A household-goods group assembles small plastic housings from two halves. Its automation team wants a station where one operator and a robot share the work at the same bench. The arm fetches halves, sets them in place and hands them over; the operator fits the inner parts. There is no fence, so people will touch the arm while it moves. It must notice them and stop.

The product is a collaborative assembly station: a bench with a robot arm, a gripper and a 3D camera that sees the halves from above. The team builds it for its own lines. Monitor (VESA 100), teach pendant, stack light and stacking bins come from plant stock. The control cabinet stands beside the bench.

It is a premium product: safe, steady work comes before price. The builder is a special-machine workshop with two fitters per station. It has no budget for steel moulds or press tools.

| Target or limit | Value |
|---|---|
| Yearly volume | 50 |
| Payload at tool flange, gripper included | 6 kg |
| Reach, shoulder to tool flange | 1,700 mm |
| Slowest arm axis | at least 90°/s |
| Repeatability | ±0.2 mm |
| Housing half | 80 × 114 × 36 mm, either way up |
| Gripper opening | at least 140 mm |
| Force on the part | 80 to 140 N |
| Work surface, level with the line | 900 mm |
| Floor space | at most 2,300 × 1,400 mm |
| Height of fixed parts | at most 2,500 mm |
| Free height under the camera | at least 950 mm |
| Mass | at most 220 kg |
| Supply | 48 V DC, 1,200 W |
| Arm protection | IP54 |
| Tool interface | ISO 9409-1-50-4-M6 |
| Safety | ISO 10218, ISO/TS 15066; a stop at the front edge and on the pendant |

---

**1. What the stretched arm asks of its joints**

The worst case is the arm held level at full reach. The payload alone loads the shoulder with 6 × 9.81 × 1.7 = 100 N m. With the arm's own weight I estimate 270 N m, still to be tested. The joints therefore come in three sizes. A single size that suits the shoulder would hang needless mass on the wrist.

| Joints | Peak / lasting, N m | Rated motor × gear, before losses | Brake through gear | Speed |
|---|---|---|---|---|
| Base, shoulder | 345 / 280 | 2.6 × 160 = 416 N m | 4 × 160 = 640 N m | 100°/s |
| Elbow | 165 / 108 | 1.2 × 120 = 144 N m | 2 × 120 = 240 N m | 150°/s |
| Roll, pitch, flange | 50 / 38 | 0.5 × 100 = 50 N m | 0.6 × 100 = 60 N m | 225°/s |

For seconds the motors give three times their rated torque, which covers the peaks. At 100°/s the large motor turns at 100 × 160 / 6 = 2,670 rpm. Strain wave gears win over planetary gears because they have almost no backlash and leave room for a hollow shaft.

**2. An arm that folds past itself**

Six axes let the gripper take a half at any angle. The lengths are 845 + 734 + 121 = 1,700 mm. A forked elbow in one plane would stop the forearm against the upper arm. Here the upper arm stands 186 mm beside the base axis and the elbow brings the forearm back by 180 mm, so the two pass side by side and the elbow turns ±165°. The forearm bows 138 mm sideways, which the pitch joint and last housing take back, so the flange returns to the roll axis.

The upper arm is a 6061 tube, Ø100 × 5. At 345 N m along its 671 mm it bends by ML²/2EI = 0.7 mm. A Ø80 × 5 tube would bend twice as far.

**3. Feeling a touch**

Motor current is the cheap way to sense contact, but gear friction lies between motor and hand. Each joint therefore has a torque sensor of 42CrMo4 behind its gear. Four thin webs carry the gauges and eight ribs on edge take the tilt. In the large size I expect about 460 µm/m at peak torque, to be tested. An encoder on the output resolves 2π × 1,700 / 2²⁰ = 0.01 mm at full reach.

Feeling the touch isn't enough at full speed. At 100°/s and full reach the flange moves at 1.75 × 1.7 = 3.0 m/s. ISO/TS 15066 takes a chest as 40 kg on 25 N/mm, so even the 6 kg payload alone would strike it with 3.0 × √(5.2 × 25,000) = 1,080 N, against 280 N allowed. The controller therefore needs a safety-rated limit of 0.25 m/s for every point of arm, gripper and part; it isn't in the model yet. The moving mass in this sum can't exceed the chest's own 40 kg, so the blow stays below 0.25 × √(40 × 25,000) = 250 N, however heavy the arm is. For head and face ISO/TS 15066 permits no blow at all, so the arm's paths must be planned clear of them. As there is no fence, the limit holds everywhere. The price is a longer cycle: a metre of travel takes 4 s, and with the fingertips 1.98 m out the shoulder turns at only 0.25 / 1.98 = 0.13 rad/s, or 7°/s. Until the contact forces at this speed are measured, clamping included, nobody may share the bench with the moving arm.

**4. Joints that come off unopened**

Each joint is a module, run in and calibrated on the workbench. At four joints an output flange plugs into a close bore in the neighbouring link and is held by radial screws under a cover or band. A flange bolted from inside would mean opening a calibrated joint for every repair. At the forearm's root the eight screws lean 20°. At 4 kN each they also pull the flange onto its ledge with 8 × 4 × sin 20° = 11 kN.

**5. Wires inside, one cable outside**

Power and control looms run through the hollow shafts, which have bores of 17, 14 and 12 mm. Two grommets in each joint grip the leads, so they twist between the grommets and not at a plug. In the wrist they lie 2.6 mm off the axis over 126 mm, and a full turn takes up only 1.1 mm of lead. Slip rings would cost more and wear.

The gripper's cable runs outside under two straps, so a tool change leaves the arm closed. The price is that the controller must limit the base's swing to spare this cable.

**6. A grip that is firm but bounded**

A lead screw draws a yoke, which swings two parallel-link fingers from 0 to 160 mm. A pneumatic gripper would need air and lose its part with the pressure. The Tr8 × 1.5 screw climbs at under 4° and locks itself.

The lever is 14 mm against an 88 mm link. The drive's 1,550 N gives 1,550 × 14 × cos 33° / (2 × 88) = 103 N per pad with the fingers shut, before pin friction. It could give far more when open, so the motor's driver holds the force to 120 N. At that force each outer link plate bends to 60 × 48 / 24.5 = 118 MPa where its 7 × 3 mm shank begins to widen. A cover and two link guards keep fingers out of the mechanism.

**7. A bench that carries the arm without its top**

An arm bolted through MDF would loosen as the board creeps. Eight-millimetre feet, 50 × 50 × 3 steel tube and welded bosses form the load path instead. The Ø25 bosses pass through Ø34 holes in the 25 mm top and stand 1 mm proud of it. At 345 N m over a corner of the arm's plate, one bolt takes the pull: 345 / (0.22 × √2) = 1.1 kN.

The camera gantry of Ø28 pipe stands on two more of these bosses. A separate floor stand would let camera and arm shift against each other. The nests have stepped pockets that take a half on its rim or on its back.

**8. Stopping, and staying stopped**

The pendant's button and the front one are wired in series. Either opens the motor feed and the safety feed, so the spring brakes close and no motor bridge can switch. A relay in the junction box cuts the gripper, whose screw keeps the part.

**How the pieces are made**

- Six joint housings and the forearm: A356, sand-cast round one core, seats milled. Wooden patterns suit 50 a year; die-casting moulds don't. Walls are mostly 3.5 to 5 mm, with stock on machined faces.
- Caps, collars, shrouds, guards and camera hood: PA12, laser-sintered, so no moulds.
- Joint internals: turned, mostly from 7075, 6061 and 42CrMo4, with related seats cut in one chucking.
- Base, gripper shells, fingertips: milled 6061.
- Frame: sawn tube, welded, powder-coated. Top: routed MDF.
- Finger links: laser-cut 42CrMo4, reamed, nickel-plated.
- Bought: gears, bearings, motors, brakes, encoders, seals, quick changer, spindle drive, pipe clamps, cameras.

**Order of assembly and service**

1. Weld the frame; fit top, sockets, junction box, arm plate and nests; anchor the feet.
2. Build, run in and calibrate six joints on the workbench.
3. Join shoulder to base joint there, where every link screw can be reached, then bolt both to the base and the base to its plate.
4. Add tube, elbow, then forearm with wrist, plugging looms as each joint goes on.
5. Close caps, shrouds and collars; fit changer and gripper.
6. Raise the gantry, aim the camera, and set out the bins.
7. Set the speed limit in the controller, check it with the arm stretched out, and measure the contact forces, clamping included, before anyone works beside it.

To change a joint, take off its covers, draw the plugs and undo the screws at both its ends. The upper-arm tube is also bonded to the shoulder and elbow housings, so these come off with it as one unit.

**Check against the brief**

| Target | Verdict |
|---|---|
| 6 kg at full reach | Open: estimated 270 N m against 280 lasting with the load at the flange, to be tested; a part in the fingers adds 4.7 × 9.81 × 0.25 = 12 N m, which brings the shoulder to 282 and the elbow to about 110 against 108, so full reach is then for short spells only. Either the buyer agrees to that, or both joints must grow |
| Reach 1,700 mm | Met: 1,700 mm |
| Slowest axis 90°/s | Not met in the station: the limit of 0.25 m/s holds the stretched arm to 7°/s; the bare arm is rated 100°/s, to be tested under load. The buyer must choose: this pace, or scanners that lift the limit while nobody is near, which the model lacks |
| ±0.2 mm | To be tested |
| Halves either way up | Met: pocket play 0.5 mm a side on the rim, about 0.7 mm on the back |
| Opening 140 mm | Met: 160 mm |
| 80 to 140 N | To be tested: 103 N shut before friction, limited to 120 N |
| Surface 900 mm | Met: foot 8 + leg 867 + top 25 = 900 mm |
| Floor space | Met: 2,040 × about 1,230 mm with the front button, without the cabinet |
| Fixed height | Met: 2,223 mm |
| Free height under camera | Met: about 1,080 mm under the saddle clamps |
| 220 kg | Met by estimate: 180 kg without the cabinet |
| 48 V, 1,200 W | To be tested: the motors' ratings add up to 2,440 W, and brakes, control and 24 V devices take up to 7 of the 25 A, so the controller must hold the motors to 18 A for seconds and to the motor feed's 13 A lasting |
| IP54 | To be tested; lip seals and foam strips are provided |
| Tool interface | Met: four M6 on Ø50, bore Ø31.5, pin Ø6 |
| Safety standards | To be tested: both stops provided; full speed would put 1,080 N on the chest against 280 N, the limit of 0.25 m/s at most 250 N; contact forces at that speed, clamping included, to be measured; touch threshold and stopping time to be worked out |
| 50 a year, price | No steel moulds; not costed |

Weak spots still open:

- With a 6 kg part on top of the gripper's weight, the shoulder would need an estimated 291 + 15 = 306 N m and the elbow 109 + 15 = 124 N m, both above their lasting limits.
- In the two larger sizes the lasting torque lies above the gears' catalogue rating at 2,000 rpm, so gear life is to be worked out for the real cycle and tested; if it falls short, these joints need larger gears.
- The camera sits to one side of the nests and must see about 35° off its axis to cover their far end. Choose a camera with that field of view, or move the head along the crossbar.
- With the hand pointing straight down, the arm can't reach over the rim to the middle of the three outermost small bins. Those serve the operator.
- The speed limit keeps the shoulder far below the 90°/s asked for. Even with the arm folded, the cap behind the elbow lies 0.845 + 0.081 = 0.93 m out and allows only 0.25 / 0.93 = 0.27 rad/s, or 15°/s.

design.py (build123d, millimetres) builds the pieces and their assembly, and ends with product, the parts list, where each made piece names the folder of its shop programs. Part 1 of 5:

FILE: design.py
"""Collaborative assembly station: a six-axis arm (6 kg, 1700 mm) with a two-finger gripper on a bench under a 3D camera."""

import math
from dataclasses import dataclass
from functools import cache
from typing import NamedTuple

from build123d import *


# ---------------------------------------------------------------- fits and standard parts
SLIP, CAST_SLIP = 0.04, 0.12  # play of a pilot, off the shaft: in a turned bore, and in a milled one
SNUG = 0.02  # play of a pilot that centres gear, motor or encoder, and of an output flange in its link
RUN = 0.05  # play of a pivot
BOND = 0.05  # gap for retaining compound
SEAT = 0.01  # a bearing's shaft seat is this much over its bore
DRIVE_FIT = 0.02  # a dowel's hole, and the wave generator's bore, are this much under size
SHAFT_FIT = 0.04  # the hollow shaft's seat in the hub, likewise
LEAD = 0.5  # lead-in chamfer
BREAK, HAND_BREAK = 0.3, 0.5  # broken edge; on plates and the base, where hands meet them
PITCH = {2.5: 0.45, 3: 0.5, 4: 0.7, 5: 0.8, 6: 1, 8: 1.25, 10: 1.5, 12: 1, 20: 1.5}  # M12 and M20 are fine socket threads
TAP_DRILL = {2.5: 2.05, 3: 2.5, 4: 3.3, 5: 4.2, 6: 5, 8: 6.8, 10: 8.5, 12: 11, 20: 18.5}
CLEAR = {2.5: 2.9, 3: 3.4, 4: 4.5, 5: 5.5, 6: 6.6, 8: 9, 10: 11}  # ISO 273 medium
HEAD = {2.5: 4.5, 3: 5.5, 4: 7, 5: 8.5, 6: 10, 8: 13, 10: 16}  # ISO 4762
KEY = {2.5: 2, 3: 2.5, 4: 3, 5: 4, 6: 5, 8: 6, 10: 8}
SUNK_HEAD = 2.24  # ISO 10642 head over thread diameter
UP, DOWN = Location(), Rot(180, 0, 0)

# ---------------------------------------------------------------- arm
BENCH_HEIGHT, PLATE_THICK = 900, 15
SHOULDER_HEIGHT, UPPER_ARM, FOREARM, HAND = 152.5, 845, 734, 121
YAW, LEAN, ELBOW_OPEN, ROLL, WRIST_PITCH, SPIN = 6.5, 16.7, 37.3, 3, 54.5, 90
ELBOW_RANGE = 165
GAP = 1  # between a housing's mouth and the link that it turns against
STOCK = 6  # the skins run this far past their machined faces

# ---------------------------------------------------------------- what all joints share
PILOT_HEIGHT = 2
NOSE_LENGTH = 2.5  # the hub's pilots in sensor and cup
HUB_SHOULDER = 2
# The crossed roller bearing's split outer ring stands this far out of its seat, and the retaining ring is sprung over it until its rim lands.
# In the wrist 16 screws at 3 kN leave 17 to 30 kN on the bearing, which hold 225 N m of tilt or more; the roll joint sees 145 at most.
NIP, RETAINER_GAP, RETAINER_RELIEF = 0.15, 1, 0.5  # the ring's distance from the sensor, and from the bearing's inner ring
NUT_WALL, NUT_PITCH, NUT_HOLE, THREAD_RELIEF = 5, 1, (3, 2.5), (2, 0.8)  # the ring nut that clamps its inner ring; width and depth of the thread's run-out
CUP_BOSS, CUP_CLEAR = 3, 1.5
SHIELD_LIP, SHIELD_FLANGE, SHIELD_RIB, MOTOR_FLANGE, MOTOR_WALL = 2.5, 7, 1, 4, 3
SNAP_RING = (2, 1.2, 0.5)  # width, thickness, depth of its groove
WAVE_SPRING = 1  # as fitted
LIP_SQUEEZE, SEAL_FIT = 0.4, 0.1  # a lip seal is drawn this far into its shaft and into its bore
SEAL_LEAD = (0.6, 2.2)  # depth and length of the 15 degree cone that a seal's lip climbs
SHAFT_COLLAR = 1.3
RING_HOLES, HUB_SCREWS, SPOKES = 16, 8, 4  # every fourth of the rigid ring's holes takes a screw of its own, the others hold the motor too
CLOSING_SCREW = (2.5, 10)  # two keep the motor shut until it is fitted
LEAD_NOTCH, LEAD_SLOT, LEAD_ANGLE, COIL_ANGLE = (15, 6.5), 10, 180, 260  # the ways out for the phase wires with their plug, and for the brake's lead
CODE_HUB, CODE_TOP, CODE_TRACK, READ_GAP = 3.5, 7, 4, 1  # the code discs: heights over the brake, width of a track, air gap
COVER_WALL, COVER_PILOT, COVER_FLOOR, COVER_SCREW, COVER_SCREW_ANGLE, COVER_HOLE = 2.5, 7, 4, (3, 8), 145, 10  # the encoder's cover
READER_SCREW, BOARD_SPACER, BOARD, BOARD_SCREW = (2.5, 5), 4, 1.6, (3, 10)
TORQUE_BOARD, TORQUE_BOARD_HOLE, TORQUE_BOARD_CIRCLE, SMALL_SPACER, SMALL_SCREW = 52, 14, 28, 4, (2.5, 10)
DOWEL, DOWEL_DEPTH, HUB_DOWEL_ANGLE = (3, 8), 4, 135
GAUGE, RIB_ANGLE = (5, 4, 0.2), 33  # a shear rosette; two ribs stand between two of the sensor's webs, each this far from its neighbour
LINK_KEY, KEY_PROUD, KEY_AT, KEYWAY = (4, 8), 2, 3, (3.2, 5.5, 1.6)  # the dowel in an output flange's rim; how far its way reaches outward and down, and its corners
LOOM_HOLE, BOARD_TURN = 12, -30  # the hole in a drive board, and in the sensor's bush
LOOM_GROMMET, GROMMET_SQUEEZE = (13.6, 1, 4.5), 0.2  # lip, its height, length of the body
POWER, CONTROL, SIGNAL = 2, 2.5, 2  # diameters of the leads through a joint
LANES, LANE_RADIUS = {"in": (POWER, 40), "control in": (CONTROL, 120), "torque": (SIGNAL, 200)}, 2.6  # diameter, and where it lies in a grommet, in degrees
LANE_TURN = 115  # the lanes lie so much further round in the sensor's grommet, where the torque lead faces its socket
BRANCH_LANES = {"out": (POWER, 0), "control out": (CONTROL, -15)}  # beside a motor
SOCKETS = {"in": (-0.3, 0.56), "out": (0.3, 0.56), "control in": (-0.56, 0.5), "control out": (0.56, 0.5), "motor": (0, -0.8), "brake": (0.8, 0), "torque": (-0.78, 0),
           "keypad": (0, 0.38), "reader": (-0.6, 0.1)}  # on a drive board, in radii; the reader's lead comes up under it
ENCODER_SOCKETS = {80: (-30, 9.5), 62: (-13.5, 5)}  # on the upper face, by the board's diameter
POWER_PLUG, MOTOR_PLUG, SMALL_PLUG = (5.2, 10.2, 18), (13.3, 5.4, 18), 9  # XT30 and MR30, mated; height of the other plugs
PLUG_PINS, PLUG_PIN = {POWER_PLUG: (1.8, (0, 5, 1, 2)), MOTOR_PLUG: (1.9, (3.5, 0, 3, 1))}, (1.6, 2.5)  # their holes in the board and the grid of these; a pin's diameter and length
BRIDGE_PAD, DRIVER_WINDOW, DRIVER_SHIFT = (40, 16, 5), (7, 6), -1.5  # under the large drive board's transistors, cut out for their gate drivers
GAUGE_PADS = 22.5  # radius on the torque board
SMALL_SOCKET_AT, TOOL_PLUG_AT, FLANGE_INLETS = 17, (13, -3), {"in": (0, 3.7), "control in": (0, -6.7)}  # on the torque and flange boards


@dataclass(frozen=True)
class Size:
    """One of the three sizes of joint. z runs from the face of the link that it turns against, back into its housing."""

    name: str
    gear: int  # strain wave gear, cup type: size, ratio, then the maker's mounting sizes
    ratio: int
    ring: tuple  # rigid ring: outside, width, spigot, bolt circle, thread
    cup: tuple  # outside, boss face to rigid ring, boss, bore, bolt circle, thread
    roller: tuple  # crossed roller bearing: bore, outside, width
    mount: tuple  # gear case: outside, flange behind the bearing, nose, bolt circle, thread, screws of the sensor's rim, screw length
    retainer: tuple  # retaining ring: bore, thickness under the screws, screws, material
    sensor: tuple  # outside, rim, web and hub heights, pilot, bolt circle, screw length
    spokes: tuple  # hub radius, window radius, width and thickness of a web, corner radius, width of a rib
    flange: tuple  # output flange: outside, thickness, depth of its radial screws under the link's face, their thread and length
    ball: tuple  # rotor bearings: number, bore, outside, width, inner ring's outside
    code_ball: tuple  # the bearing of the output's code disc, likewise
    seals: tuple  # bore, outside, width: on the sensor's rim, on the wave generator's hub, on the hollow shaft
    motor: tuple  # stator outside and length, rotor outside, bore and length
    shaft: tuple  # hollow shaft: outside and bore; rotor shaft: bore and depth of its flats
    brake: tuple  # outside, height, disc, bolt circle, thread, screw length
    board: tuple  # drive board: outside, bolt circle
    dowel: tuple  # through cup, hub and sensor: diameter, length, radius
    nut: int  # thickness of the ring nut
    hub_screw: int
    spline_screw: int
    motor_screw: int
    shoulder: int  # length of the housing's threaded shoulder
    phases: float  # diameter of each of the three phase wires

    centre = property(lambda s: min(s.cup[3], s.shaft[0] + 3))  # the sensor's bore
    roller_z = property(lambda s: s.sensor[3] + 1 + s.nut)
    retainer_z = property(lambda s: s.roller_z - s.retainer[1])
    roller_end = property(lambda s: s.roller_z + s.roller[2])
    shoulder_z = property(lambda s: s.roller_end + s.mount[1])
    cup_z = property(lambda s: s.roller_end + HUB_SHOULDER)
    ring_z = property(lambda s: s.cup_z + s.cup[1])
    ring_end = property(lambda s: s.ring_z + s.ring[1])
    front_ball_z = property(lambda s: s.ring_end + CUP_CLEAR + s.seals[1][2] + SHIELD_RIB)
    front_ball_end = property(lambda s: s.front_ball_z + s.ball[3])
    stator_z = property(lambda s: s.front_ball_end + 1)
    stator_end = property(lambda s: s.stator_z + s.motor[1])
    rotor_z = property(lambda s: s.stator_z + (s.motor[1] - s.motor[4]) / 2)
    rear_ball_z = property(lambda s: s.stator_end + 2)
    brake_z = property(lambda s: s.rear_ball_z + s.ball[3] + 2.5)
    brake_end = property(lambda s: s.brake_z + s.brake[1])
    reader_z = property(lambda s: s.brake_end + CODE_TOP + READ_GAP)
    floor_z = property(lambda s: s.reader_z + BOARD)
    cover_end = property(lambda s: s.floor_z + COVER_FLOOR)
    cover_bore = property(lambda s: s.brake[0] + 1)
    board_z = property(lambda s: s.cover_end + BOARD_SPACER)
    hollow_z = property(lambda s: s.sensor[3] + 1.5)
    hollow_end = property(lambda s: s.cover_end)
    tie_z = property(lambda s: s.brake_end - 2)
    web_z = property(lambda s: (s.sensor[2] - PILOT_HEIGHT - s.spokes[3]) / 2)  # the face that carries the gauges
    tail = property(lambda s: s.ball[1] - 0.2)  # both ends of the rotor shaft


# The three sizes of joint
LARGE = Size("Shoulder", gear=32, ratio=160, ring=(110, 14, 90, 100, 5), cup=(82, 28, 52, 26, 40, 8), roller=(80, 120, 16),
             mount=(140, 9, 109, 130, 5, 12, 40), retainer=(104, 5, 12, "aluminium 7075-T6"),
             sensor=(132, 8, 10, 11, 106, 121, 12), spokes=(28, 48, 10, 2, 3.2, 3.5), flange=(134, 12, 6.6, 5, 16),
             ball=(6805, 25, 37, 7, 28.8), code_ball=(6705, 25, 32, 4, 27.5), seals=((132, 140, 6), (28, 35, 4), (20, 26, 4)),
             motor=(85, 38, 54, 32, 28), shaft=(20, 17, 21, 0.5), brake=(83, 17, 66, 74, 4, 25), board=(80, 56), dowel=(5, 35, 22.5),
             nut=7, hub_screw=40, spline_screw=25, motor_screw=35, shoulder=16, phases=2)
MEDIUM = Size("Elbow", gear=25, ratio=120, ring=(85, 10, 67, 75, 4), cup=(64, 24, 40, 20, 30, 6), roller=(60, 90, 13),
              mount=(106, 9, 84, 98, 4, 12, 35), retainer=(78, 4, 12, "aluminium 7075-T6"),
              sensor=(100, 6, 8, 9, 80, 91, 10), spokes=(21, 36, 8, 1.5, 2.7, 2.5), flange=(102, 10, 5.3, 4, 16),
              ball=(6804, 20, 32, 7, 23.8), code_ball=(6704, 20, 27, 4, 22.5), seals=((100, 106, 5), (24, 32, 4), (16, 22, 3)),
              motor=(60, 36, 36, 26, 28), shaft=(16, 14, 17, 0.5), brake=(62, 17, 46, 52, 3, 25), board=(80, 56), dowel=(4, 30, 17),
              nut=5, hub_screw=35, spline_screw=20, motor_screw=30, shoulder=14, phases=1.8)
SMALL = Size("Wrist", gear=20, ratio=100, ring=(70, 7.5, 54, 62, 3), cup=(51, 21.5, 32, 16, 24, 5), roller=(40, 65, 10),
             mount=(82, 6, 68, 76, 3, 8, 30), retainer=(53, 4, 16, "alloy steel 42CrMo4"),
             sensor=(76, 5, 6, 7, 60, 69, 10), spokes=(16.5, 28, 6, 0.8, 2.2, 2), flange=(78, 10, 5.3, 4, 16),
             ball=(6803, 17, 26, 5, 19.9), code_ball=(6703, 17, 23, 4, 19), seals=((76, 82, 4), (20, 26, 4), (14, 20, 3)),
             motor=(50, 24, 30, 22, 16), shaft=(14, 12, 14.6, 0.3), brake=(52, 14, 36, 42, 3, 20), board=(62, 46), dowel=(3, 26, 13.5),
             nut=5, hub_screw=30, spline_screw=16, motor_screw=25, shoulder=14, phases=1.5)
SIZES = LARGE, MEDIUM, SMALL
BRIDGES = {LARGE: (13.6, -21), SMALL: (10, -17.5)}  # pitch and row of the three half bridges on a drive board


@dataclass(frozen=True)
class Housing:
    """A barrel along z with a branch along x, closed by a cap on a slanted seam."""

    name: str
    size: Size
    skin: tuple  # (z, radius) from the mouth to the cap's top
    wall: float
    branch_z: float
    branch: tuple  # (x, radius) out to the branch's face
    blend: float
    seam: tuple  # height on the axis, slope in degrees
    carries: object  # a joint size, "tube" or "forearm"
    tongue: tuple = ()  # the cap's U-shaped recess: lowest z, half width
    dish: tuple = ()  # the cap's round end: radius of its groove and of its dish
    cover: tuple = ()  # the shroud over the branch's screws: x and z of its edges, radius between them, radius of its seat

    face = property(lambda h: h.branch[-1][0])
    top = property(lambda h: h.skin[-1][0])


BASE_HOUSING = Housing("Base", LARGE, ((GAP, 77), (50, 78), (105, 78), (135, 76.5), (160, 72), (182, 64), (198, 55), (209, 46)), 4.5,
                       90.5, ((0, 66), (35, 68), (65, 72), (92, 75)), 10, (135, 24), LARGE, tongue=(120, 19), cover=(-20, 5, 35, 72.5))
SHOULDER_HOUSING = Housing("Shoulder", LARGE, ((GAP, 75), (35, 77), (75, 78), (120, 77.5), (150, 74), (180, 65), (200, 54), (213, 42)), 4.5,
                           94, ((0, 50), (96, 50)), 6, (128, 20), "tube", dish=(38, 30))
ELBOW_HOUSING = Housing("Elbow", MEDIUM, ((GAP, 60), (35, 62), (75, 63), (115, 63), (145, 61), (172, 54.5), (190, 46), (202, 36)), 4,
                        98, ((0, 50), (78, 50)), 4, (132, 22), "tube", dish=(32, 25))
ROLL_HOUSING = Housing("Roll", SMALL, ((GAP, 51), (45, 52.5), (95, 53), (125, 50.5), (150, 44), (168, 36), (181, 27)), 4,
                       100, ((0, 43), (25, 45), (50, 50), (82, 60)), 8, (122, 38), MEDIUM, tongue=(105, 13), cover=(12, 26, 25, 55.5))
PITCH_HOUSING = Housing("Pitch", SMALL, ((GAP, 46), (30, 48.5), (65, 50), (100, 50), (125, 47.5), (145, 43), (164, 34)), 4,
                        77, ((0, 41), (25, 42), (45, 44), (62, 46)), 6, (108, 26), "forearm", tongue=(104, 11), dish=(28, 22))
WRIST_HOUSING = Housing("Wrist", SMALL, ((GAP, 44.5), (30, 47.5), (60, 49), (95, 49), (125, 45.5), (148, 38), (162, 31), (175, 26)), 4,
                        79, ((0, 39), (20, 40), (40, 43), (61, 46)), 6, (103, 33), SMALL, tongue=(98, 12), cover=(-10, 14, 22, 43.5))
HOUSINGS = BASE_HOUSING, SHOULDER_HOUSING, ELBOW_HOUSING, ROLL_HOUSING, PITCH_HOUSING, WRIST_HOUSING
MACHINING_STOCK = 2
CAP_WALL, CAP_RECESS, CAP_BEAD, CAP_CROWN = 3.5, 1.8, 1.2, 10
CAP_SCREW, CAP_SCREW_ANGLES, CAP_SCREW_DROP = (3, 8), (135, -135, 65, -65), 6.5
CAP_TAB, TAB_SEAT, TAB_PLAY, TAB_END_PLAY = (8, 14), 1.1, 0.3, 1  # a tab's depth and width; its seat is milled this far into the cast wall
CAP_LIP, CAP_REBATE, CAP_SEAL = 1, 2.1, (2, 3)  # a foam strip, width and free height, is squeezed 30% in the rebate behind the lip
INSERT = (4, 4)  # M3 heat-set insert: outside, length
KEYPAD = (40, 2, 5, 8, 24)  # diameter, thickness, keys, key diameter, key circle
FLANGE_RING, FLANGE_LEDGE, LINK_SCREW_SUNK = 14, 3.5, 0.3  # thickness of a branch's ring; width of the ledge that an output flange stops on
SHROUD_GAP, SHROUD_WALL, SHROUD_PLAY, SHROUD_GRIP, BRANCH_SCREW = 0.8, 1.5, 0.1, 4, (3, 8)  # a branch's cover stands clear of the cast skin, on a milled seat
BAND_SEAT, BAND, BAND_WIDTH = 48, 2, 16  # radius, thickness and width of the band over the screws at the forearm's root
# These screws lean, so that at 4 kN each they draw the output flange onto its ledge with 11 kN: with their grip in the bore that holds 320 N m of tilt, against 145 at most.
ROOT_LEAN, ROOT_SCREW_SUNK, ROOT_POCKET = 20, 1.6, (10.5, 4)
ROOT_RING = 19  # thickness of the forearm's ring, which backs the screws' pockets and the band's seat

TUBE, TUBE_BORE, SPIGOT, SPIGOT_BORE, SPIGOT_LENGTH = 100, 90, 91, 75, 38
TUBE_LENGTH = UPPER_ARM - SHOULDER_HOUSING.face - ELBOW_HOUSING.face
TUBE_SCREW, TUBE_SCREWS, TUBE_SCREW_AT = (5, 12), 8, 14
COLLARS = {SHOULDER_HOUSING: (138, 71.5, 116, 60, 1), ELBOW_HOUSING: (116, 58, 106, 54.5, -1)}  # end, radius, start of chamfer, end radius, side of screws
COLLAR_WALL, COLLAR_GAP, COLLAR_SCREW, COLLAR_SCREW_AT, COLLAR_GRIP = 2.5, 0.2, (3, 8), (14, 6), 4
COLLAR_NOSE = 0.7  # radius of the edge that runs out on the barrel, so that it ends 1.4 thick

FOREARM_END = FOREARM - ROLL_HOUSING.branch_z - PITCH_HOUSING.face
FOREARM_BOW = WRIST_HOUSING.face + PITCH_HOUSING.branch_z
FOREARM_RADII = ((0, 51), (50, 44), (100, 37.5), (150, 33.5), (210, 31.5), (290, 31), (380, 32), (470, 34), (525, 37), (550, 41), (FOREARM_END, 46))
FOREARM_BEND, FOREARM_WALL, FOREARM_SECTIONS = 450, 3.5, 30  # the bow is complete after this length
WRIST_PILOT, WRIST_CIRCLE, WRIST_SCREW, WRIST_SCREWS, WRIST_SCREW_GRIP, WRIST_POCKET = 64, 78, (3, 16), 8, 6, (8.2, 22)  # the pockets: diameter, length
POCKET_SHY = 0.35  # a pocket's drill stops this far over the screw's head, and leaves its cone to the countersink
WRIST_LEAN = 15  # the screws lean outward, so that a straight driver passes the forearm's bow
WRIST_SEAT = Pos(FOREARM_BOW, 0, FOREARM_END) * Rot(0, 180, 0)  # the pitch housing's branch, in the forearm's frame
FOREARM_CHAMBER, FOREARM_THROAT = 66, 54  # bores inside the wrist screws and through the pilot

BASE_HEIGHT = SHOULDER_HEIGHT - BASE_HOUSING.branch_z
BASE_ROUND, BASE_SQUARE, BASE_CORNER, BASE_FLANGE, BASE_ROOM, BASE_ROOF = 154, 172, 22, 14, 138, 13
BASE_BLEND, BASE_RIM_SCREW = 5, (5, 20)
BASE_CIRCLE, BASE_SCREW, BASE_PIN, BASE_PIN_AT = 190, (8, 25), (5, 12), 78
BASE_SOCKET_Z, BASE_SOCKET_FLAT, BASE_SPOT = 31, 74.5, 30

FLANGE_LENGTH = HAND - WRIST_HOUSING.branch_z
FLANGE, FLANGE_ROOM, FLANGE_BOSS, FLANGE_BOSS_HEIGHT = 84, 29, 63, 4
TOOL_CIRCLE, TOOL_THREAD, TOOL_BORE, TOOL_BORE_DEPTH, TOOL_PIN = 50, 6, 31.5, 6, 6  # ISO 9409-1-50-4-M6
TOOL_SOCKET_Z, TOOL_SOCKET_FLAT = 22, 40.4
LIGHT_RING, LIGHT_RING_Z, LED_STRIP = 88, (0.5, 9), (1.5, 5)
FLANGE_BOARD, FLANGE_BOARD_CIRCLE, FLANGE_SCREW, FLANGE_SCREW_GRIP = 54, 42, (3, 35), 30.5
FLANGE_COUNTERBORE = 6.5  # DIN 974-1 for M3
THERMAL_PAD, THERMAL_PAD_AT = (16, 14, 5), (8, 14)  # under the flange board's converter
STRAP = (25, 2)  # width, thickness
TUBE_STRAP_AT, FOREARM_STRAP_AT, OUTER_CABLE = 676, 252, 7

# ---------------------------------------------------------------- gripper: z from the tool flange, the fingers open along x
CHANGER, CHANGER_HEIGHT, CHANGER_SCREW, CHANGER_GRIP = 71, 30, (6, 16), 9
BRACKET, BRACKET_THICK, BRACKET_BORE, BRACKET_CIRCLE, BRACKET_SCREW, BRACKET_GRIP = 75, 8, 20, 52, (4, 10), 3.8
EAR_Z, EAR, EAR_THICK, EAR_SCREW, EAR_SCREW_AT = 68, 28, 4.5, (4, 10), 7.5
SHELL_Z, SHELL_NECK, SHELL_HEAD, SHELL_HALF, SHELL_EDGE = (40, 122, 136, 156, 174), 30, 39, 21, 3
GRIP_MOTOR, GRIP_MOTOR_Z, GRIP_MOTOR_FLANGE, GRIP_SHAFT = 32, (50, 106), (44, 5), (12, 18)
MOTOR_BAY, MOTOR_BAY_DEPTH, LINK_BAY, LINK_BAY_Z, CABLE_NOTCH = 36, 16.2, 42, (114, 125), 8
SPINDLE, SPINDLE_LEAD, SPINDLE_END, NUT = 8, 1.5, 149, 12
SHELL_RELIEFS, RELIEF_WIDTH, RELIEF_DEPTH = ((45, 60), (76, 101)), 53, 18  # from and to
INNER_PIVOT, OUTER_PIVOT, LINK, LINK_ANGLE, LEVER = (10, 156), (24, 133), 88, 31, 14
LINK_WIDTH, LINK_EYE, LINK_THICK, LINK_Y, SIDE_PLAY = 7, 12, 3, 8, 0.2
LINK_TAPER, LEVER_BLEND = 40, 6  # the outer link's shank widens to its eye over this length; the radius at its lever's root
LINK_PIN, PIVOT_PIN, GUARD_PIN, GUARD_PINS_AT = (4, 22), (5, 32), (3, 22), (26, 52)
SLEEVE, SHELL_SCREW = 6, (3, 35)
YOKE = (34, 13)
GUARD_START = 17  # of a link's guard, from its pivot
COVER_PLAY, COVER_FLANK, COVER_BAY = 0.6, 30, 150  # the cover that shuts the head's flanks and nose between the links: its gaps, half width, and the end of its bay for the yoke
TIP_LENGTH, TIP_HALF, PAD_THICK, PAD_START, STROKE = 41, 5, 2, 7, 160

# ---------------------------------------------------------------- station: x and y from the base axis
BENCH_X, BENCH_Y, TOP_THICK = (-320, 1720), (-735, 475), 25
RAIL, RAIL_WALL, FRAME_INSET, FOOT, STRETCHER_Z = 50, 3, 85, (110, 8), 200
PLATE, PLATE_BOLTS, BOSS_BOLT = 260, 110, (10, 30)
BOSS, BOSS_PROUD, BOSS_FILLET = 25, 1, 4  # steel bosses, welded through the rails, carry arm and gantry clear of the top
PIPE, PIPE_WALL, CLAMP, CLAMP_RUN, CLAMP_NECK, CLAMP_GRIP, CLAMP_SLIT, CLAMP_BOLT = 28, 2, 33, 40, 26, 32, 2, (6, 20)
POSTS_X, POST_Y, GANTRY_Z, CROSSBAR_Y, CROSSBAR_END, BRACE_DROP = (632, 862), 390, 2000, -30, 1282, 250
BRACE_NECK = 50
PIPE_FOOT, FOOT_LUGS = (15, 65), (22, 14, 16)  # floor and height; the lugs beside its slit
SIGN_X, SIGN_HEIGHT, SIGN_THICK, SIGN_CLIPS_Z, CLIP = (338, 1148), 620, 5, (150, 520), (25, 3)
HEAD_X, HEAD_Y, HEAD_LIFT, HEAD_CLAMPS_X, HEAD_FLOOR, HEAD_WALL = 1145, -45, 24, (1091, 1135), 4, 3.5
HEAD_ROWS = ((0, 74, 54), (28, 90, 63), (62, 97, 67), (100, 93, 66), (138, 84, 61), (168, 74, 53), (186, 62, 42), (195, 42, 26))  # z, half width, half depth
LENS_Z, LENS, LENS_OVAL, OVAL_SEAM = (60, 106), 11, (80, 38, 70), (1, 0.5)
HEAD_SCREWS_AT, HEAD_SCREW, HEAD_CABLE_Z, HEAD_MOUTH, SADDLE_SCREW = ((58, -22), (-58, -22), (22, 44), (-22, 44)), (3, 8), 140, (100, 72, 6), (5, 10)
SADDLE_NECK, SADDLE_SLIT_Y, SADDLE_BOLT, SADDLE_BOLT_AT = (38, 22), -5, (4, 20), (11, 19)
VENT, VENT_PITCH, VENT_ROWS, VENTS_Z = (60, 4), 8, 5, (32, 144)  # inlet and outlet in the back of the hood
CABLE_BEHIND, TIE, TIES_Z = 20, (3.6, 1.2), (280, 470, 668, 768, 958)  # the camera cables run down behind the right post
CAMERA_CABLES, CAMERA_RUN = (5, 2.6), ((1046, -44, 2164), (985, 10, 2108), (925, 72, 2046))  # their diameter, how far each lies off the middle of the pair, and its way from head to boom
GROMMET = (12, 16, 20, 11)  # bore, hole, lip, length
DEPTH_CAMERA, DEPTH_CAMERA_Y, COMPUTER, COMPUTER_Y = (80, 26, 36), -20, (90, 30, 100), 17
STACK_X, STACK, STACK_Z = 908, 52, (640, 682, 696, 758, 800, 808, 848, 868)  # pole, coupling, neck, body, blue, ring, red, cap
STACK_FLUTES, TIER_FLUTES, LID_GROOVE = 16, 24, (7, 1.5)  # on the coupling and on the lenses; the groove's distance from the top, and its width
STACK_POLE, POLE_CLAMP, POLE_CLAMP_Z = 22, (30, 20), 570  # the clamp that ties the pole to the post: width and web
MONITOR, MONITOR_AT, MONITOR_TURN, MONITOR_TILT, MONITOR_ARM, VESA = (497, 300, 16), (1477, 110, 372), -41, 11, 105, 100
MONITOR_KEYS, MONITOR_KEYS_AT, MONITOR_LAMP_AT = (5, 18, 6), 175, 222  # in the lower bezel: count, pitch, diameter
PENDANT, PENDANT_AT, STOP_AT, PENDANT_KEY_AT, PENDANT_LAMP_AT = (256, 216, 40), (231, 325), (89, 190), (-102, 188), (-76, 188)
STUD, STUDS_AT = (8, 14, 3), (60, 170)  # the pendant's two hanger studs: neck, head, height of the head
HOLDER, HOLDER_THICK, HOLDER_CORNER, HOLDER_PLAY, HOLDER_SCREWS_AT = (200, 80, 200), 3, 10, 0.6, (80, 30, 65)  # the pendant's holder: width, foot, height
FRONT_STOP, FRONT_STOP_AT, BOX_EAR = (72, 52, 72), (1000, -705), (18, 4)  # the operator's own stop button, under the front edge
JUNCTION, JUNCTION_AT, JUNCTION_PORT, JUNCTION_PITCH = (260, 110, 60), (490, 260), (20, 8), 34  # under the top
GREEN_BIN, GREEN_BIN_AT = (300, 500, 200, 100, 55), (-8, -555, 82)  # width, length, height, lip, overhang; x, y, turn
OPEN_BIN, OPEN_BINS_AT = (206, 345, 150, 72, 45), ((1010, 8), (1219, 12))
BIN_LEDGE, BIN_PANEL = 8, (0.44, 0.5, 9)  # the step that the next bin stands on; the raised panel in the back wall: shares of the width at foot and head, depth
SMALL_BIN, SMALL_BINS_AT = (218, 124, 115), ((1436, -45, 90), (1542, -226, 0), (1543, -352, 0), (1544, -478, 0))
NEST, NESTS_AT, NEST_PITCH, NEST_HOLE = (400, 156, 6), ((606, -157), (602, 78)), 100, (5, 14)  # the small holes: diameter, distance from the edge
NEST_POCKETS = ((81, 115, 2), (50, 84, 4))  # width, length, depth: for a half that lies on its rim, and for one on its back
FIXTURE, FIXTURE_AT, FIXTURE_CLIPS = (400, 220, 8), (706, -550), (100, 30, 82)
WORKPIECE, DONE_AT = (80, 114, 36), (226, 255)
FEED_THROUGH, FEED_THREAD, FEED_NUT, FEED_Y = 31, 30, (36, 6), 446
FEED_X = {"tool": -100, "arm": -45, "pendant": 10, "camera supply": 725, "camera data": 780, "light": 990, "monitor": 1660}  # one socket for each cable
FEED_THROUGHS_AT = [(x, FEED_Y) for x in FEED_X.values()]
UNDER_CABLE, UNDER_BEND = 6, 20  # the leads under the top
# The tool cable lies in a loop behind the arm: it has 1400 from its socket to the first strap, and needs 1200 at most with the base between 120 degrees to the front and 45 to the rear
SERVICE_LOOP = (-125, 440, 978), (-180, 428, 945), (-245, 395, 907), (-285, 320, 904), (-250, 250, 904), (-175, 260, 906), (-115, 330, 935), (-85, 365, 1010)
WOOD_SCREW, TOP_SCREW = (4, 25), (5, 70)


# ---------------------------------------------------------------- sketches and hole tables
def sin(degrees):
    return math.sin(math.radians(degrees))


def cos(degrees):
    return math.cos(math.radians(degrees))


def chamfered(points):
    """Corners of an outline; a third number on a corner is its chamfer."""
    out = []
    for before, corner, after in zip(points[-1:] + points[:-1], points, points[1:] + points[:1]):
        if len(corner) == 2:
            out.append(corner)
            continue
        for other in (before, after):
            share = corner[2] / math.dist(corner[:2], other[:2])
            out.append(tuple(c + (o - c) * share for c, o in zip(corner[:2], other)))
    return out


def outline(points, plane=Plane.XZ, radius=0):
    """A closed sketch through the points; on Plane.XZ they are (radius, z) of a turned piece."""
    with BuildSketch(plane) as sketch:
        with BuildLine():
            Polyline(chamfered(list(points)), close=True)
        make_face()
        if radius:
            fillet(sketch.vertices(), radius)
    return sketch.sketch


def annulus(bore, outside, z0, z1):
    return outline([(bore / 2, z0), (outside / 2, z0), (outside / 2, z1), (bore / 2, z1)])


def slab(width, length, plane=Plane.XY, radius=0, at=(0, 0)):
    with BuildSketch(plane) as sketch:
        with Locations(at):
            RectangleRounded(width, length, radius) if radius else Rectangle(width, length)
    return sketch.sketch


def disc(diameter, plane=Plane.XY, at=(0, 0)):
    with BuildSketch(plane) as sketch:
        with Locations(at):
            Circle(diameter / 2)
    return sketch.sketch


def top_edges(part):
    return part.faces().sort_by(Axis.Z)[-1].outer_wire().edges()


def between(rows, at):
    """The value at a place on a smooth curve through (place, value) rows that never overshoots them."""
    rates = [(b[1] - a[1]) / (b[0] - a[0]) for a, b in zip(rows, rows[1:])]
    slopes = [rates[0], *(2 * p * q / (p + q) if p * q > 0 else 0 for p, q in zip(rates, rates[1:])), rates[-1]]
    k = min(max(sum(row[0] <= at for row in rows) - 1, 0), len(rates) - 1)
    step = rows[k + 1][0] - rows[k][0]
    t = (at - rows[k][0]) / step
    return (1 + 2 * t) * (1 - t) ** 2 * rows[k][1] + t * (1 - t) ** 2 * step * slopes[k] + t * t * (3 - 2 * t) * rows[k + 1][1] + t * t * (t - 1) * step * slopes[k + 1]


def polar(radius, angle):
    return radius * cos(angle), radius * sin(angle)


def circle_of(diameter, count, z, facing=UP, start=None):
    """Places on a bolt circle, half a pitch off x; a hole or screw runs down each place's own z."""
    start = 180 / count if start is None else start
    return [Pos(diameter / 2 * cos(a), diameter / 2 * sin(a), z) * facing for a in (start + 360 * k / count for k in range(count))]


def radial(radius, z, angles):
    return [Rot(0, 0, angle) * Pos(radius, 0, z) * Rot(0, 90, 0) for angle in angles]


def corners(x, y, z, facing=UP):
    return [Pos(i * x, j * y, z) * facing for i, j in ((1, 1), (-1, 1), (-1, -1), (1, -1))]


class Holes(NamedTuple):
    """A row of like holes."""

    places: list
    d: float
    depth: float
    kind: str = "drill"  # drill, tap, ream, or bore for a flat bottom
    blind: bool = False
    sink: float = 0  # countersink's diameter
    above: float = 0  # how far the hole starts above its place, on a curved face
    point: float = 140  # the drill's angle

    @property
    def drilled(self):
        """Depth of the drill's full diameter: deeper than a blind thread or reamed seat."""
        return self.depth + self.blind * {"tap": 2 * PITCH.get(self.d, 0), "ream": 0.8}.get(self.kind, 0)

    @property
    def drill(self):
        return TAP_DRILL[self.d] if self.kind == "tap" else round(self.d - 0.2, 1) if self.kind == "ream" else self.d


def bore(*rows):
    """Cuts rows of holes in the part that is being built."""
    for row in rows:
        r, core = row.d / 2, row.drill / 2
        mouth = [(row.sink / 2 + row.above, row.above), (r, r - row.sink / 2)] if row.sink else [(r, row.above)]
        foot = [(core, -row.depth), (core, -row.drilled)] if row.drilled > row.depth else []
        tip = core * math.tan(math.radians(90 - row.point / 2)) * (row.blind and row.kind != "bore")
        points = list(dict.fromkeys([(0, row.above), *mouth, (r, -row.depth), *foot, (0, -row.drilled - tip)]))
        with BuildPart(mode=Mode.PRIVATE) as tool:
            revolve(outline(points), Axis.Z)
        with Locations(*row.places):
            add(tool.part, mode=Mode.SUBTRACT)


def tapped(row):
    """A bought unit's tapped holes, for the product's list."""
    return [{"male": False, "d": row.d, "pitch": PITCH[row.d], "from": xyz(at), "to": xyz(at * Pos(0, 0, -row.depth))} for at in row.places]


def xyz(place):
    return [round(v, 3) for v in place.position]


# ---------------------------------------------------------------- standard parts
def hexagon(across, z):
    with BuildSketch(Plane.XY.offset(z)) as sketch:
        RegularPolygon(across / 2, 6, major_radius=False)
    return sketch.sketch


@cache
def make_cap_screw(d, length):
    with BuildPart() as screw:
        revolve(outline([(0, -length), (d / 2, -length, 0.12 * d), (d / 2, 0), (HEAD[d] / 2, 0), (HEAD[d] / 2, d, 0.08 * d), (0, d)]), Axis.Z)
        extrude(hexagon(KEY[d], d), -0.55 * d, mode=Mode.SUBTRACT)
    return screw.part


@cache
def make_sunk_screw(d, length, head=SUNK_HEAD):
    with BuildPart() as screw:
        revolve(outline([(0, -length), (d / 2, -length, 0.1 * d), (d / 2, (1 - head) * d / 2), (head * d / 2, 0), (0, 0)]), Axis.Z)
        extrude(hexagon(0.62 * d, 0), -0.4 * d, mode=Mode.SUBTRACT)
    return screw.part


def make_wood_screw(d, length):
    return make_sunk_screw(d, length, 2)


@cache
def make_pin(d, length):
    with BuildPart() as pin:
        revolve(outline([(0, 0), (d / 2, 0, 0.1 * d), (d / 2, length, 0.1 * d), (0, length)]), Axis.Z)
    return pin.part


def make_ring(inside, outside, z0, z1):
    """Spacers, washers, inserts and tubes."""
    with BuildPart() as ring:
        revolve(annulus(inside, outside, z0, z1), Axis.Z)
    return ring.part


def make_race(seat, track, z0, z1, edge):
    """A bearing's ring, chamfered at the diameter that it is seated by."""
    with BuildPart() as ring:
        revolve(outline([(seat / 2, z0, edge), (track / 2, z0), (track / 2, z1), (seat / 2, z1, edge)]), Axis.Z)
    return ring.part


# ---------------------------------------------------------------- the joint: all of it
def rim_places(s, z=0):
    return circle_of(s.sensor[5], s.mount[5], z)


def dowel_place(s, z=0):
    return circle_of(s.sensor[5], 1, z, start=90 / s.mount[5])


def hub_dowel_place(s, z):
    return circle_of(2 * s.dowel[2], 1, z, start=HUB_DOWEL_ANGLE)


def sensor_seat(s, at, grip):
    """The holes that a torque sensor is mounted by, in a face; its screws come from behind that face."""
    return (Holes([at * p for p in rim_places(s)], CLEAR[s.mount[4]], grip),
            Holes([at * p for p in dowel_place(s)], DOWEL[0] - DRIVE_FIT, DOWEL_DEPTH, "ream", True))


def rim_grip(s):
    return s.sensor[6] - s.sensor[1] + 1


def flange_screw_places(s, radius, lean=0):
    """The screws round the rim that hold a joint's output flange in its link, between the rim screws. If they lean, their heads lie deeper in the link."""
    middle = (s.flange[0] + s.sensor[4]) / 4
    depth = s.flange[1] / 2 + (radius - middle) * sin(lean) / cos(lean) if lean else s.flange[2]
    return [at * Rot(0, lean, 0) for at in radial(radius, -depth, [360 * k / s.mount[5] for k in range(s.mount[5])])]


def key_place(s, radius):
    """Opposite the sensor's dowel."""
    return radial(radius, -KEY_AT, [180 + 90 / s.mount[5]])[0]


def keyway(s, at):
    """For the output flange's dowel, in a link whose face lies at a place."""
    reach, _, corner = KEYWAY
    return slab(2 * reach + 2, LINK_KEY[0] + RUN, Plane(at * Rot(0, 0, 180 + 90 / s.mount[5])), corner, (s.flange[0] / 2 - 1, 0))


def output_flange_outline(s):
    inside, outside, thick = s.sensor[4] / 2, (s.flange[0] - SNUG) / 2, s.flange[1]
    return [(inside, -thick, 1), (outside, -thick, LEAD), (outside, 0, BREAK), (inside, 0, LEAD)]


def output_flange_holes(s, lean=0):
    outside, thick, _, thread, _ = s.flange
    over = thread * sin(lean) / cos(lean) / 2
    return (*sensor_seat(s, UP, rim_grip(s)), Holes(circle_of(s.sensor[5], s.mount[5], -thick, DOWN), HEAD[s.mount[4]] + 0.4, thick - rim_grip(s), "bore", True),
            Holes(flange_screw_places(s, outside / 2, lean), thread, (outside - s.sensor[4]) / 2 / cos(lean) + over + 0.3, "tap", above=over),
            Holes([key_place(s, outside / 2)], LINK_KEY[0] - DRIVE_FIT, LINK_KEY[1] - KEY_PROUD, "ream", True, point=118))


def make_output_flange(s, lean=0):
    """Its fit is so close that the screws spend a tenth to a quarter of their pull on closing it; the rest grips the bore."""
    with BuildPart() as flange:
        revolve(outline(output_flange_outline(s)), Axis.Z)
        bore(*output_flange_holes(s, lean))
    return flange.part


def seat_length(s):
    """Of the round seat on a link that the radial screws go through."""
    return s.flange[1] + 1.5


def link_screws(s, at, radius, sunk=LINK_SCREW_SUNK, lean=0):
    """The countersunk holes for them, in a link whose face lies at a place."""
    thread = s.flange[3]
    return Holes([at * p for p in flange_screw_places(s, radius - sunk, lean)], CLEAR[thread], radius - s.flange[0] / 2, sink=SUNK_HEAD * thread, above=0 if lean else 0.4)


def sensor_outline(s):
    outside, rim, web, hub, pilot = s.sensor[:5]
    centre, pilot, ring = s.centre / 2, (pilot - CAST_SLIP) / 2, s.spokes[1] + 3
    return [(centre, -PILOT_HEIGHT, BREAK), (pilot, -PILOT_HEIGHT, LEAD), (pilot, 0), (outside / 2, 0, BREAK), (outside / 2, rim, LEAD),
            (ring, rim), (ring, web, BREAK), (s.spokes[0], web), (s.spokes[0], hub, BREAK), (centre, hub, BREAK)]


def sensor_openings(s, webs):
    """What lies between the ribs, and the webs if they count, from the rib before the web along x to the rib before the next web; in the order of their angles."""
    hub, window, width, _, corner, rib = s.spokes
    bars = [(angle, rib) for angle in (-RIB_ANGLE, RIB_ANGLE, 360 / SPOKES - RIB_ANGLE)] + [(0, width)] * webs
    with BuildSketch() as sketch:
        Circle(window)
        Circle(hub + 1, mode=Mode.SUBTRACT)
        for angle, across in bars:
            add(slab(window, across, outward(angle, 0), at=(window / 2 + 1, 0)), mode=Mode.SUBTRACT)
        add(sketch.faces().sort_by(SortBy.AREA)[-1], mode=Mode.SUBTRACT)
        fillet(sketch.vertices(), corner)
    return sketch.faces().sort_by(lambda face: math.atan2(face.center().Y, face.center().X))


def torque_board_places(z):
    return circle_of(TORQUE_BOARD_CIRCLE, 2, z, DOWN, start=180 / SPOKES)


def sensor_holes(s):
    rim, _, hub = s.sensor[1:4]
    return (Holes(rim_places(s, rim), s.mount[4], rim, "tap"),
            Holes(dowel_place(s, rim), DOWEL[0] + RUN, rim, "ream"),
            Holes(circle_of(s.cup[4], HUB_SCREWS, hub), s.cup[5], hub + PILOT_HEIGHT, "tap"),
            Holes(hub_dowel_place(s, hub), s.dowel[0] + SNUG, hub + PILOT_HEIGHT, "ream"),
            Holes(torque_board_places(-PILOT_HEIGHT), SMALL_SCREW[0], 6, "tap", True))


def make_torque_sensor(s):
    """Four flat webs carry the torque in shear, and eight ribs on edge carry the tilt. The disc bears the brake's torque within its yield, so it needs no stop."""
    pocket = sensor_openings(s, False)[0]
    with BuildPart() as sensor:
        revolve(outline(sensor_outline(s)), Axis.Z)
        with BuildSketch():
            with PolarLocations(0, SPOKES):
                add(sensor_openings(s, True))
        extrude(amount=s.sensor[3], both=True, mode=Mode.SUBTRACT)
        for z, side in ((s.web_z, -1), (s.web_z + s.spokes[3], 1)):
            with BuildSketch(Plane.XY.offset(z)):
                with PolarLocations(0, SPOKES):
                    add(pocket)
            extrude(amount=side * s.sensor[3], mode=Mode.SUBTRACT)
        bore(*sensor_holes(s))
    return sensor.part


def bush_length(s):
    return PILOT_HEIGHT + s.sensor[3] - NOSE_LENGTH - 0.5


def make_cable_bush(s):
    """Lines the sensor's bore, and takes the grommet."""
    inside, outside, top = LOOM_HOLE / 2, (s.centre - BOND) / 2, bush_length(s) - PILOT_HEIGHT
    with BuildPart() as bush:
        revolve(outline([(inside, -PILOT_HEIGHT, BREAK), (outside, -PILOT_HEIGHT), (outside, top, BREAK), (inside, top, LEAD)]), Axis.Z)
    return bush.part


def make_loom_grommet():
    """One in the sensor's bush and one in the drive board grip the three leads, so that these twist between the two and never at a plug. Its holes are drawn as the leads stretch them."""
    (lip, height, length), body = LOOM_GROMMET, LOOM_HOLE / 2 + GROMMET_SQUEEZE
    with BuildPart() as grommet:
        revolve(outline([(0, -length), (body, -length, LEAD), (body, 0), (lip / 2, 0), (lip / 2, height, BREAK), (0, height)]), Axis.Z)
        bore(*(Holes([Pos(*polar(LANE_RADIUS, angle), height)], diameter, height + length) for diameter, angle in LANES.values()))
    return grommet.part


def make_loom_tie(s):
    """Holds the two onward looms against the encoder's cover, so that the runs through tube and forearm don't hang on their plugs."""
    (width, thick), radius, half = TIE, s.cover_bore / 2 + COVER_WALL, BRANCH_LANES["control out"][1] / 2
    reach, across = (radius + CONTROL / 2) * cos(half) + CONTROL / 2, (2 * radius + CONTROL) * sin(-half) + CONTROL
    with BuildPart() as tie:
        for more, mode in ((thick, Mode.ADD), (0, Mode.SUBTRACT)):
            extrude(disc(2 * (radius + more), Plane.XY.offset(s.tie_z)), width, mode=mode)
            extrude(slab(reach + more, across + 2 * more, outward(half, s.tie_z), CONTROL / 2 + more, ((reach + more) / 2, 0)), width, mode=mode)
        extrude(slab(4, 5, outward(100, s.tie_z), at=(radius + 2.5, 0)), width)
    return tie.part


def gauge_places(s):
    """A rosette with two grids at 45 degrees lies in the middle of each web: bending cancels in the rosette, and the twist that tilt gives cancels between opposite webs.
    Peak torque gives 460, 500 and 335 microstrain in the three sizes; a rosette 0.3 off its place turns 90 N m of tilt into 0.1 N m at the roll joint.
    Every second one lies across its web, so that torque shortens its first grid where it stretches its neighbours': all four are wired alike."""
    return circle_of(s.spokes[0] + 1 + s.spokes[1], SPOKES, s.web_z, DOWN, start=0)


def make_gauge():
    with BuildPart() as gauge:
        extrude(slab(*GAUGE[:2]), GAUGE[2])
    return gauge.part


def make_board(diameter, hole, places, screw):
    with BuildPart() as board:
        with BuildSketch():
            Circle(diameter / 2)
            if hole:
                Circle(hole / 2, mode=Mode.SUBTRACT)
            with Locations(*places):
                Circle(screw / 2 + 0.1, mode=Mode.SUBTRACT)
        extrude(amount=BOARD)
    return board.part


TORQUE_BOARD_HOLES, FLANGE_BOARD_HOLES = ([(circle / 2, 0), (-circle / 2, 0)] for circle in (TORQUE_BOARD_CIRCLE, FLANGE_BOARD_CIRCLE))


def make_torque_board():
    return make_board(TORQUE_BOARD, TORQUE_BOARD_HOLE, TORQUE_BOARD_HOLES, SMALL_SCREW[0])


def make_flange_board():
    return make_board(FLANGE_BOARD, 0, FLANGE_BOARD_HOLES, SMALL_SCREW[0])


def make_thermal_pad(size, at, gap):
    """Leads a board's heat into the metal under it; drawn as fitted, squeezed to the spacers' length."""
    with BuildPart() as pad:
        extrude(slab(*size[:2], Plane.XY, 0, at), -gap)
    return pad.part


def make_bridge_pad():
    pitch, row = BRIDGES[LARGE]
    with BuildPart() as pad:
        add(make_thermal_pad(BRIDGE_PAD, (0, row), BOARD_SPACER))
        with BuildSketch():
            with Locations((0, row + DRIVER_SHIFT)), GridLocations(pitch, 0, 3, 1):
                Rectangle(*DRIVER_WINDOW)
        extrude(amount=-BOARD_SPACER, mode=Mode.SUBTRACT)
    return pad.part


def make_plug(size):
    """A socket, soldered to a drive board, with its plug in it"""
    with BuildPart() as plug:
        extrude(slab(*size[:2], radius=1.5), size[2])
        with GridLocations(*PLUG_PINS[size][1]):
            Cylinder(PLUG_PIN[0] / 2, PLUG_PIN[1], align=(Align.CENTER, Align.CENTER, Align.MAX))
    return plug.part


def board_places(s, z=0):
    return circle_of(s.board[1], 3, z)


def drive_board_holes(s):
    return [tuple((Rot(0, 0, -BOARD_TURN) * at).position)[:2] for at in board_places(s)]


def socket_on_board(s, name):
    return ENCODER_SOCKETS[s.board[0]] if name == "encoder" else tuple(round(share * s.board[0]) / 2 for share in SOCKETS[name])


def socket_at(s, name):
    """Where a drive board's socket stands in the housing."""
    return tuple((Rot(0, 0, BOARD_TURN) * Pos(socket_on_board(s, name))).position)[:2]


def make_drive_board(s):
    with BuildPart() as board:
        add(make_board(s.board[0], LOOM_HOLE, drive_board_holes(s), BOARD_SCREW[0]))
        for socket, plug in (("in", POWER_PLUG), ("out", POWER_PLUG), ("motor", MOTOR_PLUG)):
            with Locations(socket_on_board(s, socket)), GridLocations(*PLUG_PINS[plug][1]):
                Hole(PLUG_PINS[plug][0] / 2)
    return board.part


def roller_land(s):
    """Radial width over which a shoulder bears on one ring of the crossed roller bearing."""
    return round((s.roller[1] - s.roller[0]) / 5) / 2 + (s is not LARGE) * 0.5

def hub_holes(s, z0, z1, fit):
    """For the eight screws and the dowel that carry the torque from the cup through the hub into the sensor."""
    return Holes(circle_of(s.cup[4], HUB_SCREWS, z1), CLEAR[s.cup[5]], z1 - z0), Holes(hub_dowel_place(s, z1), s.dowel[0] + fit, z1 - z0, "ream")


def ring_nut_outline(s, inside):
    outside, z0, lead = s.roller[0] / 2 + NUT_WALL, s.roller_z - s.nut, s.roller[0] / 2 + BREAK - inside
    return [(inside, z0, lead), (outside, z0, BREAK), (outside, s.roller_z, BREAK), (inside, s.roller_z, lead)]


def ring_nut_holes(s):
    """For a pin spanner."""
    return Holes(radial(s.roller[0] / 2 + NUT_WALL, s.roller_z - s.nut / 2, (0, 90, 180, 270)), *NUT_HOLE, blind=True, above=0.1)


def make_ring_nut(s):
    with BuildPart() as nut:
        revolve(outline(ring_nut_outline(s, s.roller[0] / 2)), Axis.Z)
        bore(ring_nut_holes(s))
    return nut.part


def hub_relief(s):
    """From and to; it ends under the inner ring, so that the nut never runs out of thread."""
    return s.roller_z - 0.5, s.roller_z - 0.5 + THREAD_RELIEF[0]


def output_hub_outline(s):
    centre, way, front, rear = (s.shaft[0] - SHAFT_FIT) / 2, s.shaft[1] / 2, (s.centre - SNUG) / 2, (s.cup[3] - SNUG) / 2
    z, thread, seat, shoulder = s.sensor[3], s.roller[0] / 2, (s.roller[0] + SEAT) / 2, s.roller[0] / 2 + roller_land(s)
    return [(way, z - NOSE_LENGTH, BREAK), (front, z - NOSE_LENGTH, BREAK), (front, z), (thread, z, 0.8), (thread, s.roller_z), (seat, s.roller_z + 1), (seat, s.roller_end),
            (shoulder, s.roller_end), (shoulder, s.cup_z, BREAK), (rear, s.cup_z), (rear, s.cup_z + NOSE_LENGTH, BREAK), (centre, s.cup_z + NOSE_LENGTH, BREAK),
            (centre, s.hollow_z), (way, s.hollow_z)]


def output_hub_holes(s):
    return hub_holes(s, s.sensor[3], s.cup_z, -DRIVE_FIT)


def make_output_hub(s):
    with BuildPart() as hub:
        revolve(outline(output_hub_outline(s)), Axis.Z)
        revolve(annulus(s.roller[0] - 2 * THREAD_RELIEF[1], s.roller[0] + 1, *hub_relief(s)), Axis.Z, mode=Mode.SUBTRACT)
        bore(*output_hub_holes(s))
    return hub.part


def hollow_shaft_outline(s, stock=0):
    """The inner seal and the code disc go on over the cone at its rear end."""
    inside, outside, (depth, length) = s.shaft[1] / 2, s.shaft[0] / 2, SEAL_LEAD
    return [(inside, s.hollow_z), (outside + stock, s.hollow_z, BREAK + stock), (outside + stock, s.hollow_end - length * (1 + stock / depth)), (outside - depth, s.hollow_end), (inside, s.hollow_end)]


def make_hollow_shaft(s):
    with BuildPart() as shaft:
        revolve(outline(hollow_shaft_outline(s)), Axis.Z)
    return shaft.part


def make_roller_ring(s, outer):
    pitch = (s.roller[0] + s.roller[1]) / 2
    return make_race(*((s.roller[1], pitch + 0.5) if outer else (s.roller[0], pitch - 0.5)), s.roller_z, s.roller_end, LEAD)


def mount_places(s, z):
    return circle_of(s.mount[3], s.retainer[2], z, DOWN)


def ring_places(s, z):
    return circle_of(s.ring[3], RING_HOLES, z)


def spline_screw_places(s, z):
    return ring_places(s, z)[1::4]


def motor_screw_places(s, z):
    return [at for k, at in enumerate(ring_places(s, z)) if k % 4 != 1]


def closing_screw_places(s, z):
    return circle_of(s.ring[3], 2, z)


def motor_screw_z(s):
    return s.ring_end + SHIELD_FLANGE + MOTOR_FLANGE


def gear_case_outline(s):
    outside, nose, seat, spigot = (s.mount[0] - CAST_SLIP) / 2, s.mount[2] / 2, s.roller[1] / 2, s.ring[2] / 2
    relief = seat - roller_land(s)
    return [(seat, s.roller_z + NIP, LEAD), (outside, s.roller_z + NIP, BREAK), (outside, s.shoulder_z, LEAD), (nose, s.shoulder_z), (nose, s.ring_z, LEAD),
            (spigot, s.ring_z, BREAK), (spigot, s.cup_z + 1), (relief, s.cup_z + 1), (relief, s.roller_end), (seat, s.roller_end)]


def gear_case_holes(s):
    return (Holes(circle_of(s.mount[3], s.retainer[2], s.shoulder_z), CLEAR[s.mount[4]], s.shoulder_z - s.roller_z),
            Holes(ring_places(s, s.ring_z), s.ring[4], s.spline_screw - s.ring[1] + 1.5, "tap", True))


def make_gear_case(s):
    with BuildPart() as case:
        revolve(outline(gear_case_outline(s)), Axis.Z)
        bore(*gear_case_holes(s))
    return case.part


def retaining_ring_outline(s):
    """Inside the screws' heads it is half as thick as the bearing is wide, and stiff against dishing."""
    inside, collar, outside, land = s.retainer[0] / 2, (s.mount[3] - HEAD[s.mount[4]]) / 2 - 0.4, s.mount[0] / 2 - 0.2, s.roller[1] / 2 - roller_land(s)
    front, relief = s.sensor[2] + RETAINER_GAP, s.roller_z - RETAINER_RELIEF
    return [(inside, front, BREAK), (collar, front, BREAK), (collar, s.retainer_z), (outside, s.retainer_z, BREAK), (outside, s.roller_z, BREAK), (land, s.roller_z), (land - RETAINER_RELIEF, relief), (inside, relief)]


def retaining_ring_holes(s):
    return Holes(mount_places(s, s.retainer_z), CLEAR[s.mount[4]], s.retainer[1]),


def make_retaining_ring(s):
    with BuildPart() as ring:
        revolve(outline(retaining_ring_outline(s)), Axis.Z)
        bore(*retaining_ring_holes(s))
    return ring.part


def make_lip_seal(size, z):
    """Its closed back lies at z."""
    lip, outside, top = size[0] / 2, size[1] / 2 + SEAL_FIT, z + size[2]
    with BuildPart() as seal:
        revolve(outline([(lip + 0.3, z), (outside, z), (outside, top), (outside - 1, top), (outside - 1.5, z + 1.2), (lip, top - 0.8), (lip - LIP_SQUEEZE, top - 1.5)]), Axis.Z)
    return seal.part


def gear_seal_places(s):
    """The two seals that keep the gear's grease from motor, brake and encoder, their lips toward the gear."""
    return Pos(0, 0, s.front_ball_z - SHIELD_RIB) * DOWN, Pos(0, 0, s.ring_z + 1) * DOWN


def make_circular_spline(s):
    outside, _, spigot, _, thread = s.ring
    teeth = s.cup[0] / 2 + 0.1
    with BuildPart() as ring:
        revolve(outline([(teeth, s.ring_z - 3), ((spigot - SNUG) / 2, s.ring_z - 3), ((spigot - SNUG) / 2, s.ring_z), ((outside - SNUG) / 2, s.ring_z),
                         ((outside - SNUG) / 2, s.ring_end), (teeth, s.ring_end)]), Axis.Z)
        bore(Holes(ring_places(s, s.ring_end), CLEAR[thread], s.ring[1]))
    return ring.part


def make_flexspline(s):
    outside, boss, centre, z = s.cup[0] / 2, s.cup[2] / 2, s.cup[3] / 2, s.cup_z
    with BuildPart() as cup:
        revolve(outline([(centre, z), (boss, z), (boss, z + 1), (outside, z + 1, 1), (outside, s.ring_end), (outside - 0.8, s.ring_end),
                         (outside - 0.8, z + 1.8, 0.6), (boss, z + 1.8), (boss, z + CUP_BOSS), (centre, z + CUP_BOSS)]), Axis.Z)
        bore(*hub_holes(s, z, z + CUP_BOSS, RUN))
    return cup.part


def flatted_bore(s, play=BOND):
    """The bore of what is driven by a flat of the rotor shaft."""
    with BuildSketch() as sketch:
        Circle((s.tail + play) / 2)
        with Locations((s.tail / 2 - s.shaft[3] + BOND / 2, 0)):
            Rectangle(s.tail, s.tail, align=(Align.MIN, Align.CENTER), mode=Mode.SUBTRACT)
    return sketch.sketch


def make_wave_generator(s):
    """Its hub is ordered with a ground track and a lead-in cone for the input seal, and a seat for the inner one. It is pressed on the rotor shaft's ground end."""
    outside, hub, seat, nose = s.cup[0] / 2 - 0.9, s.seals[1][0] / 2, s.seals[2][1] / 2, s.ring_z + 0.5 - s.seals[2][2]
    with BuildPart() as cam:  # the oval cam and its thin bearing are drawn round
        revolve(outline([(0, s.ring_z + 1), (seat, s.ring_z + 1), (seat, nose, BREAK), (seat + 2, nose), (seat + 2, s.ring_z + 1), (outside - 7, s.ring_z + 1), (outside - 7, s.ring_z),
                         (outside, s.ring_z, LEAD), (outside, s.ring_end), (outside - 7, s.ring_end), (outside - 7, s.ring_end - 2), (hub, s.ring_end - 2), (hub, s.front_ball_z - SEAL_LEAD[1]),
                         (hub - SEAL_LEAD[0], s.front_ball_z), (0, s.front_ball_z)]), Axis.Z)
        extrude(flatted_bore(s, -DRIVE_FIT), s.front_ball_z, mode=Mode.SUBTRACT)
        revolve(outline([(0, s.front_ball_z - 1.5), (s.tail / 2 - 0.8, s.front_ball_z - 1.5), (s.tail / 2 + 0.5, s.front_ball_z), (0, s.front_ball_z)]), Axis.Z, mode=Mode.SUBTRACT)
    return cam.part


def shield_end(s):
    return s.front_ball_end + SNAP_RING[1] + 1.5


def end_shield_outline(s):
    lip, outside, recess, seal, seat, pilot = s.ring[0] / 2, s.ring[0] / 2 + 2, s.cup[0] / 2 + 0.5, s.seals[1][1] / 2, s.ball[2] / 2, (s.motor[0] - SNUG) / 2
    z, rib, rear = s.ring_end, s.front_ball_z - SHIELD_RIB, s.stator_z - 1
    return [(seat - 2, rib), (seal, rib), (seal, z + CUP_CLEAR, BREAK), (recess, z + CUP_CLEAR), (recess, z), (lip, z), (lip, z - SHIELD_LIP, BREAK), (outside, z - SHIELD_LIP, BREAK),
            (outside, z + SHIELD_FLANGE, BREAK), (pilot, z + SHIELD_FLANGE), (pilot, rear, LEAD), (seat + 2.5, rear), (seat + 2.5, shield_end(s), BREAK), (seat, shield_end(s), LEAD),
            (seat, s.front_ball_z), (seat - 2, s.front_ball_z)]


def snap_groove(s):
    """Diameter, from and to. With the rib it holds the front bearing, and so the wave generator's thrust, both ways."""
    return s.ball[2] + 2 * SNAP_RING[2], s.front_ball_end, s.front_ball_end + SNAP_RING[1] + RUN


def end_shield_holes(s):
    z = s.ring_end + SHIELD_FLANGE
    return (Holes(motor_screw_places(s, z), CLEAR[s.ring[4]], SHIELD_FLANGE), Holes(spline_screw_places(s, z), HEAD[s.ring[4]] + 0.5, SHIELD_FLANGE),
            Holes(closing_screw_places(s, z), CLOSING_SCREW[0], SHIELD_FLANGE, "tap"))


def make_end_shield(s):
    with BuildPart() as shield:
        revolve(outline(end_shield_outline(s)), Axis.Z)
        revolve(annulus(0, *snap_groove(s)), Axis.Z, mode=Mode.SUBTRACT)
        bore(*end_shield_holes(s))
    return shield.part


def make_snap_ring(s):
    (width, thick, _), (outside, z, _) = SNAP_RING, snap_groove(s)
    with BuildPart() as ring:
        revolve(annulus(outside - 2 * width, outside, z, z + thick), Axis.Z, 340)
    return ring.part
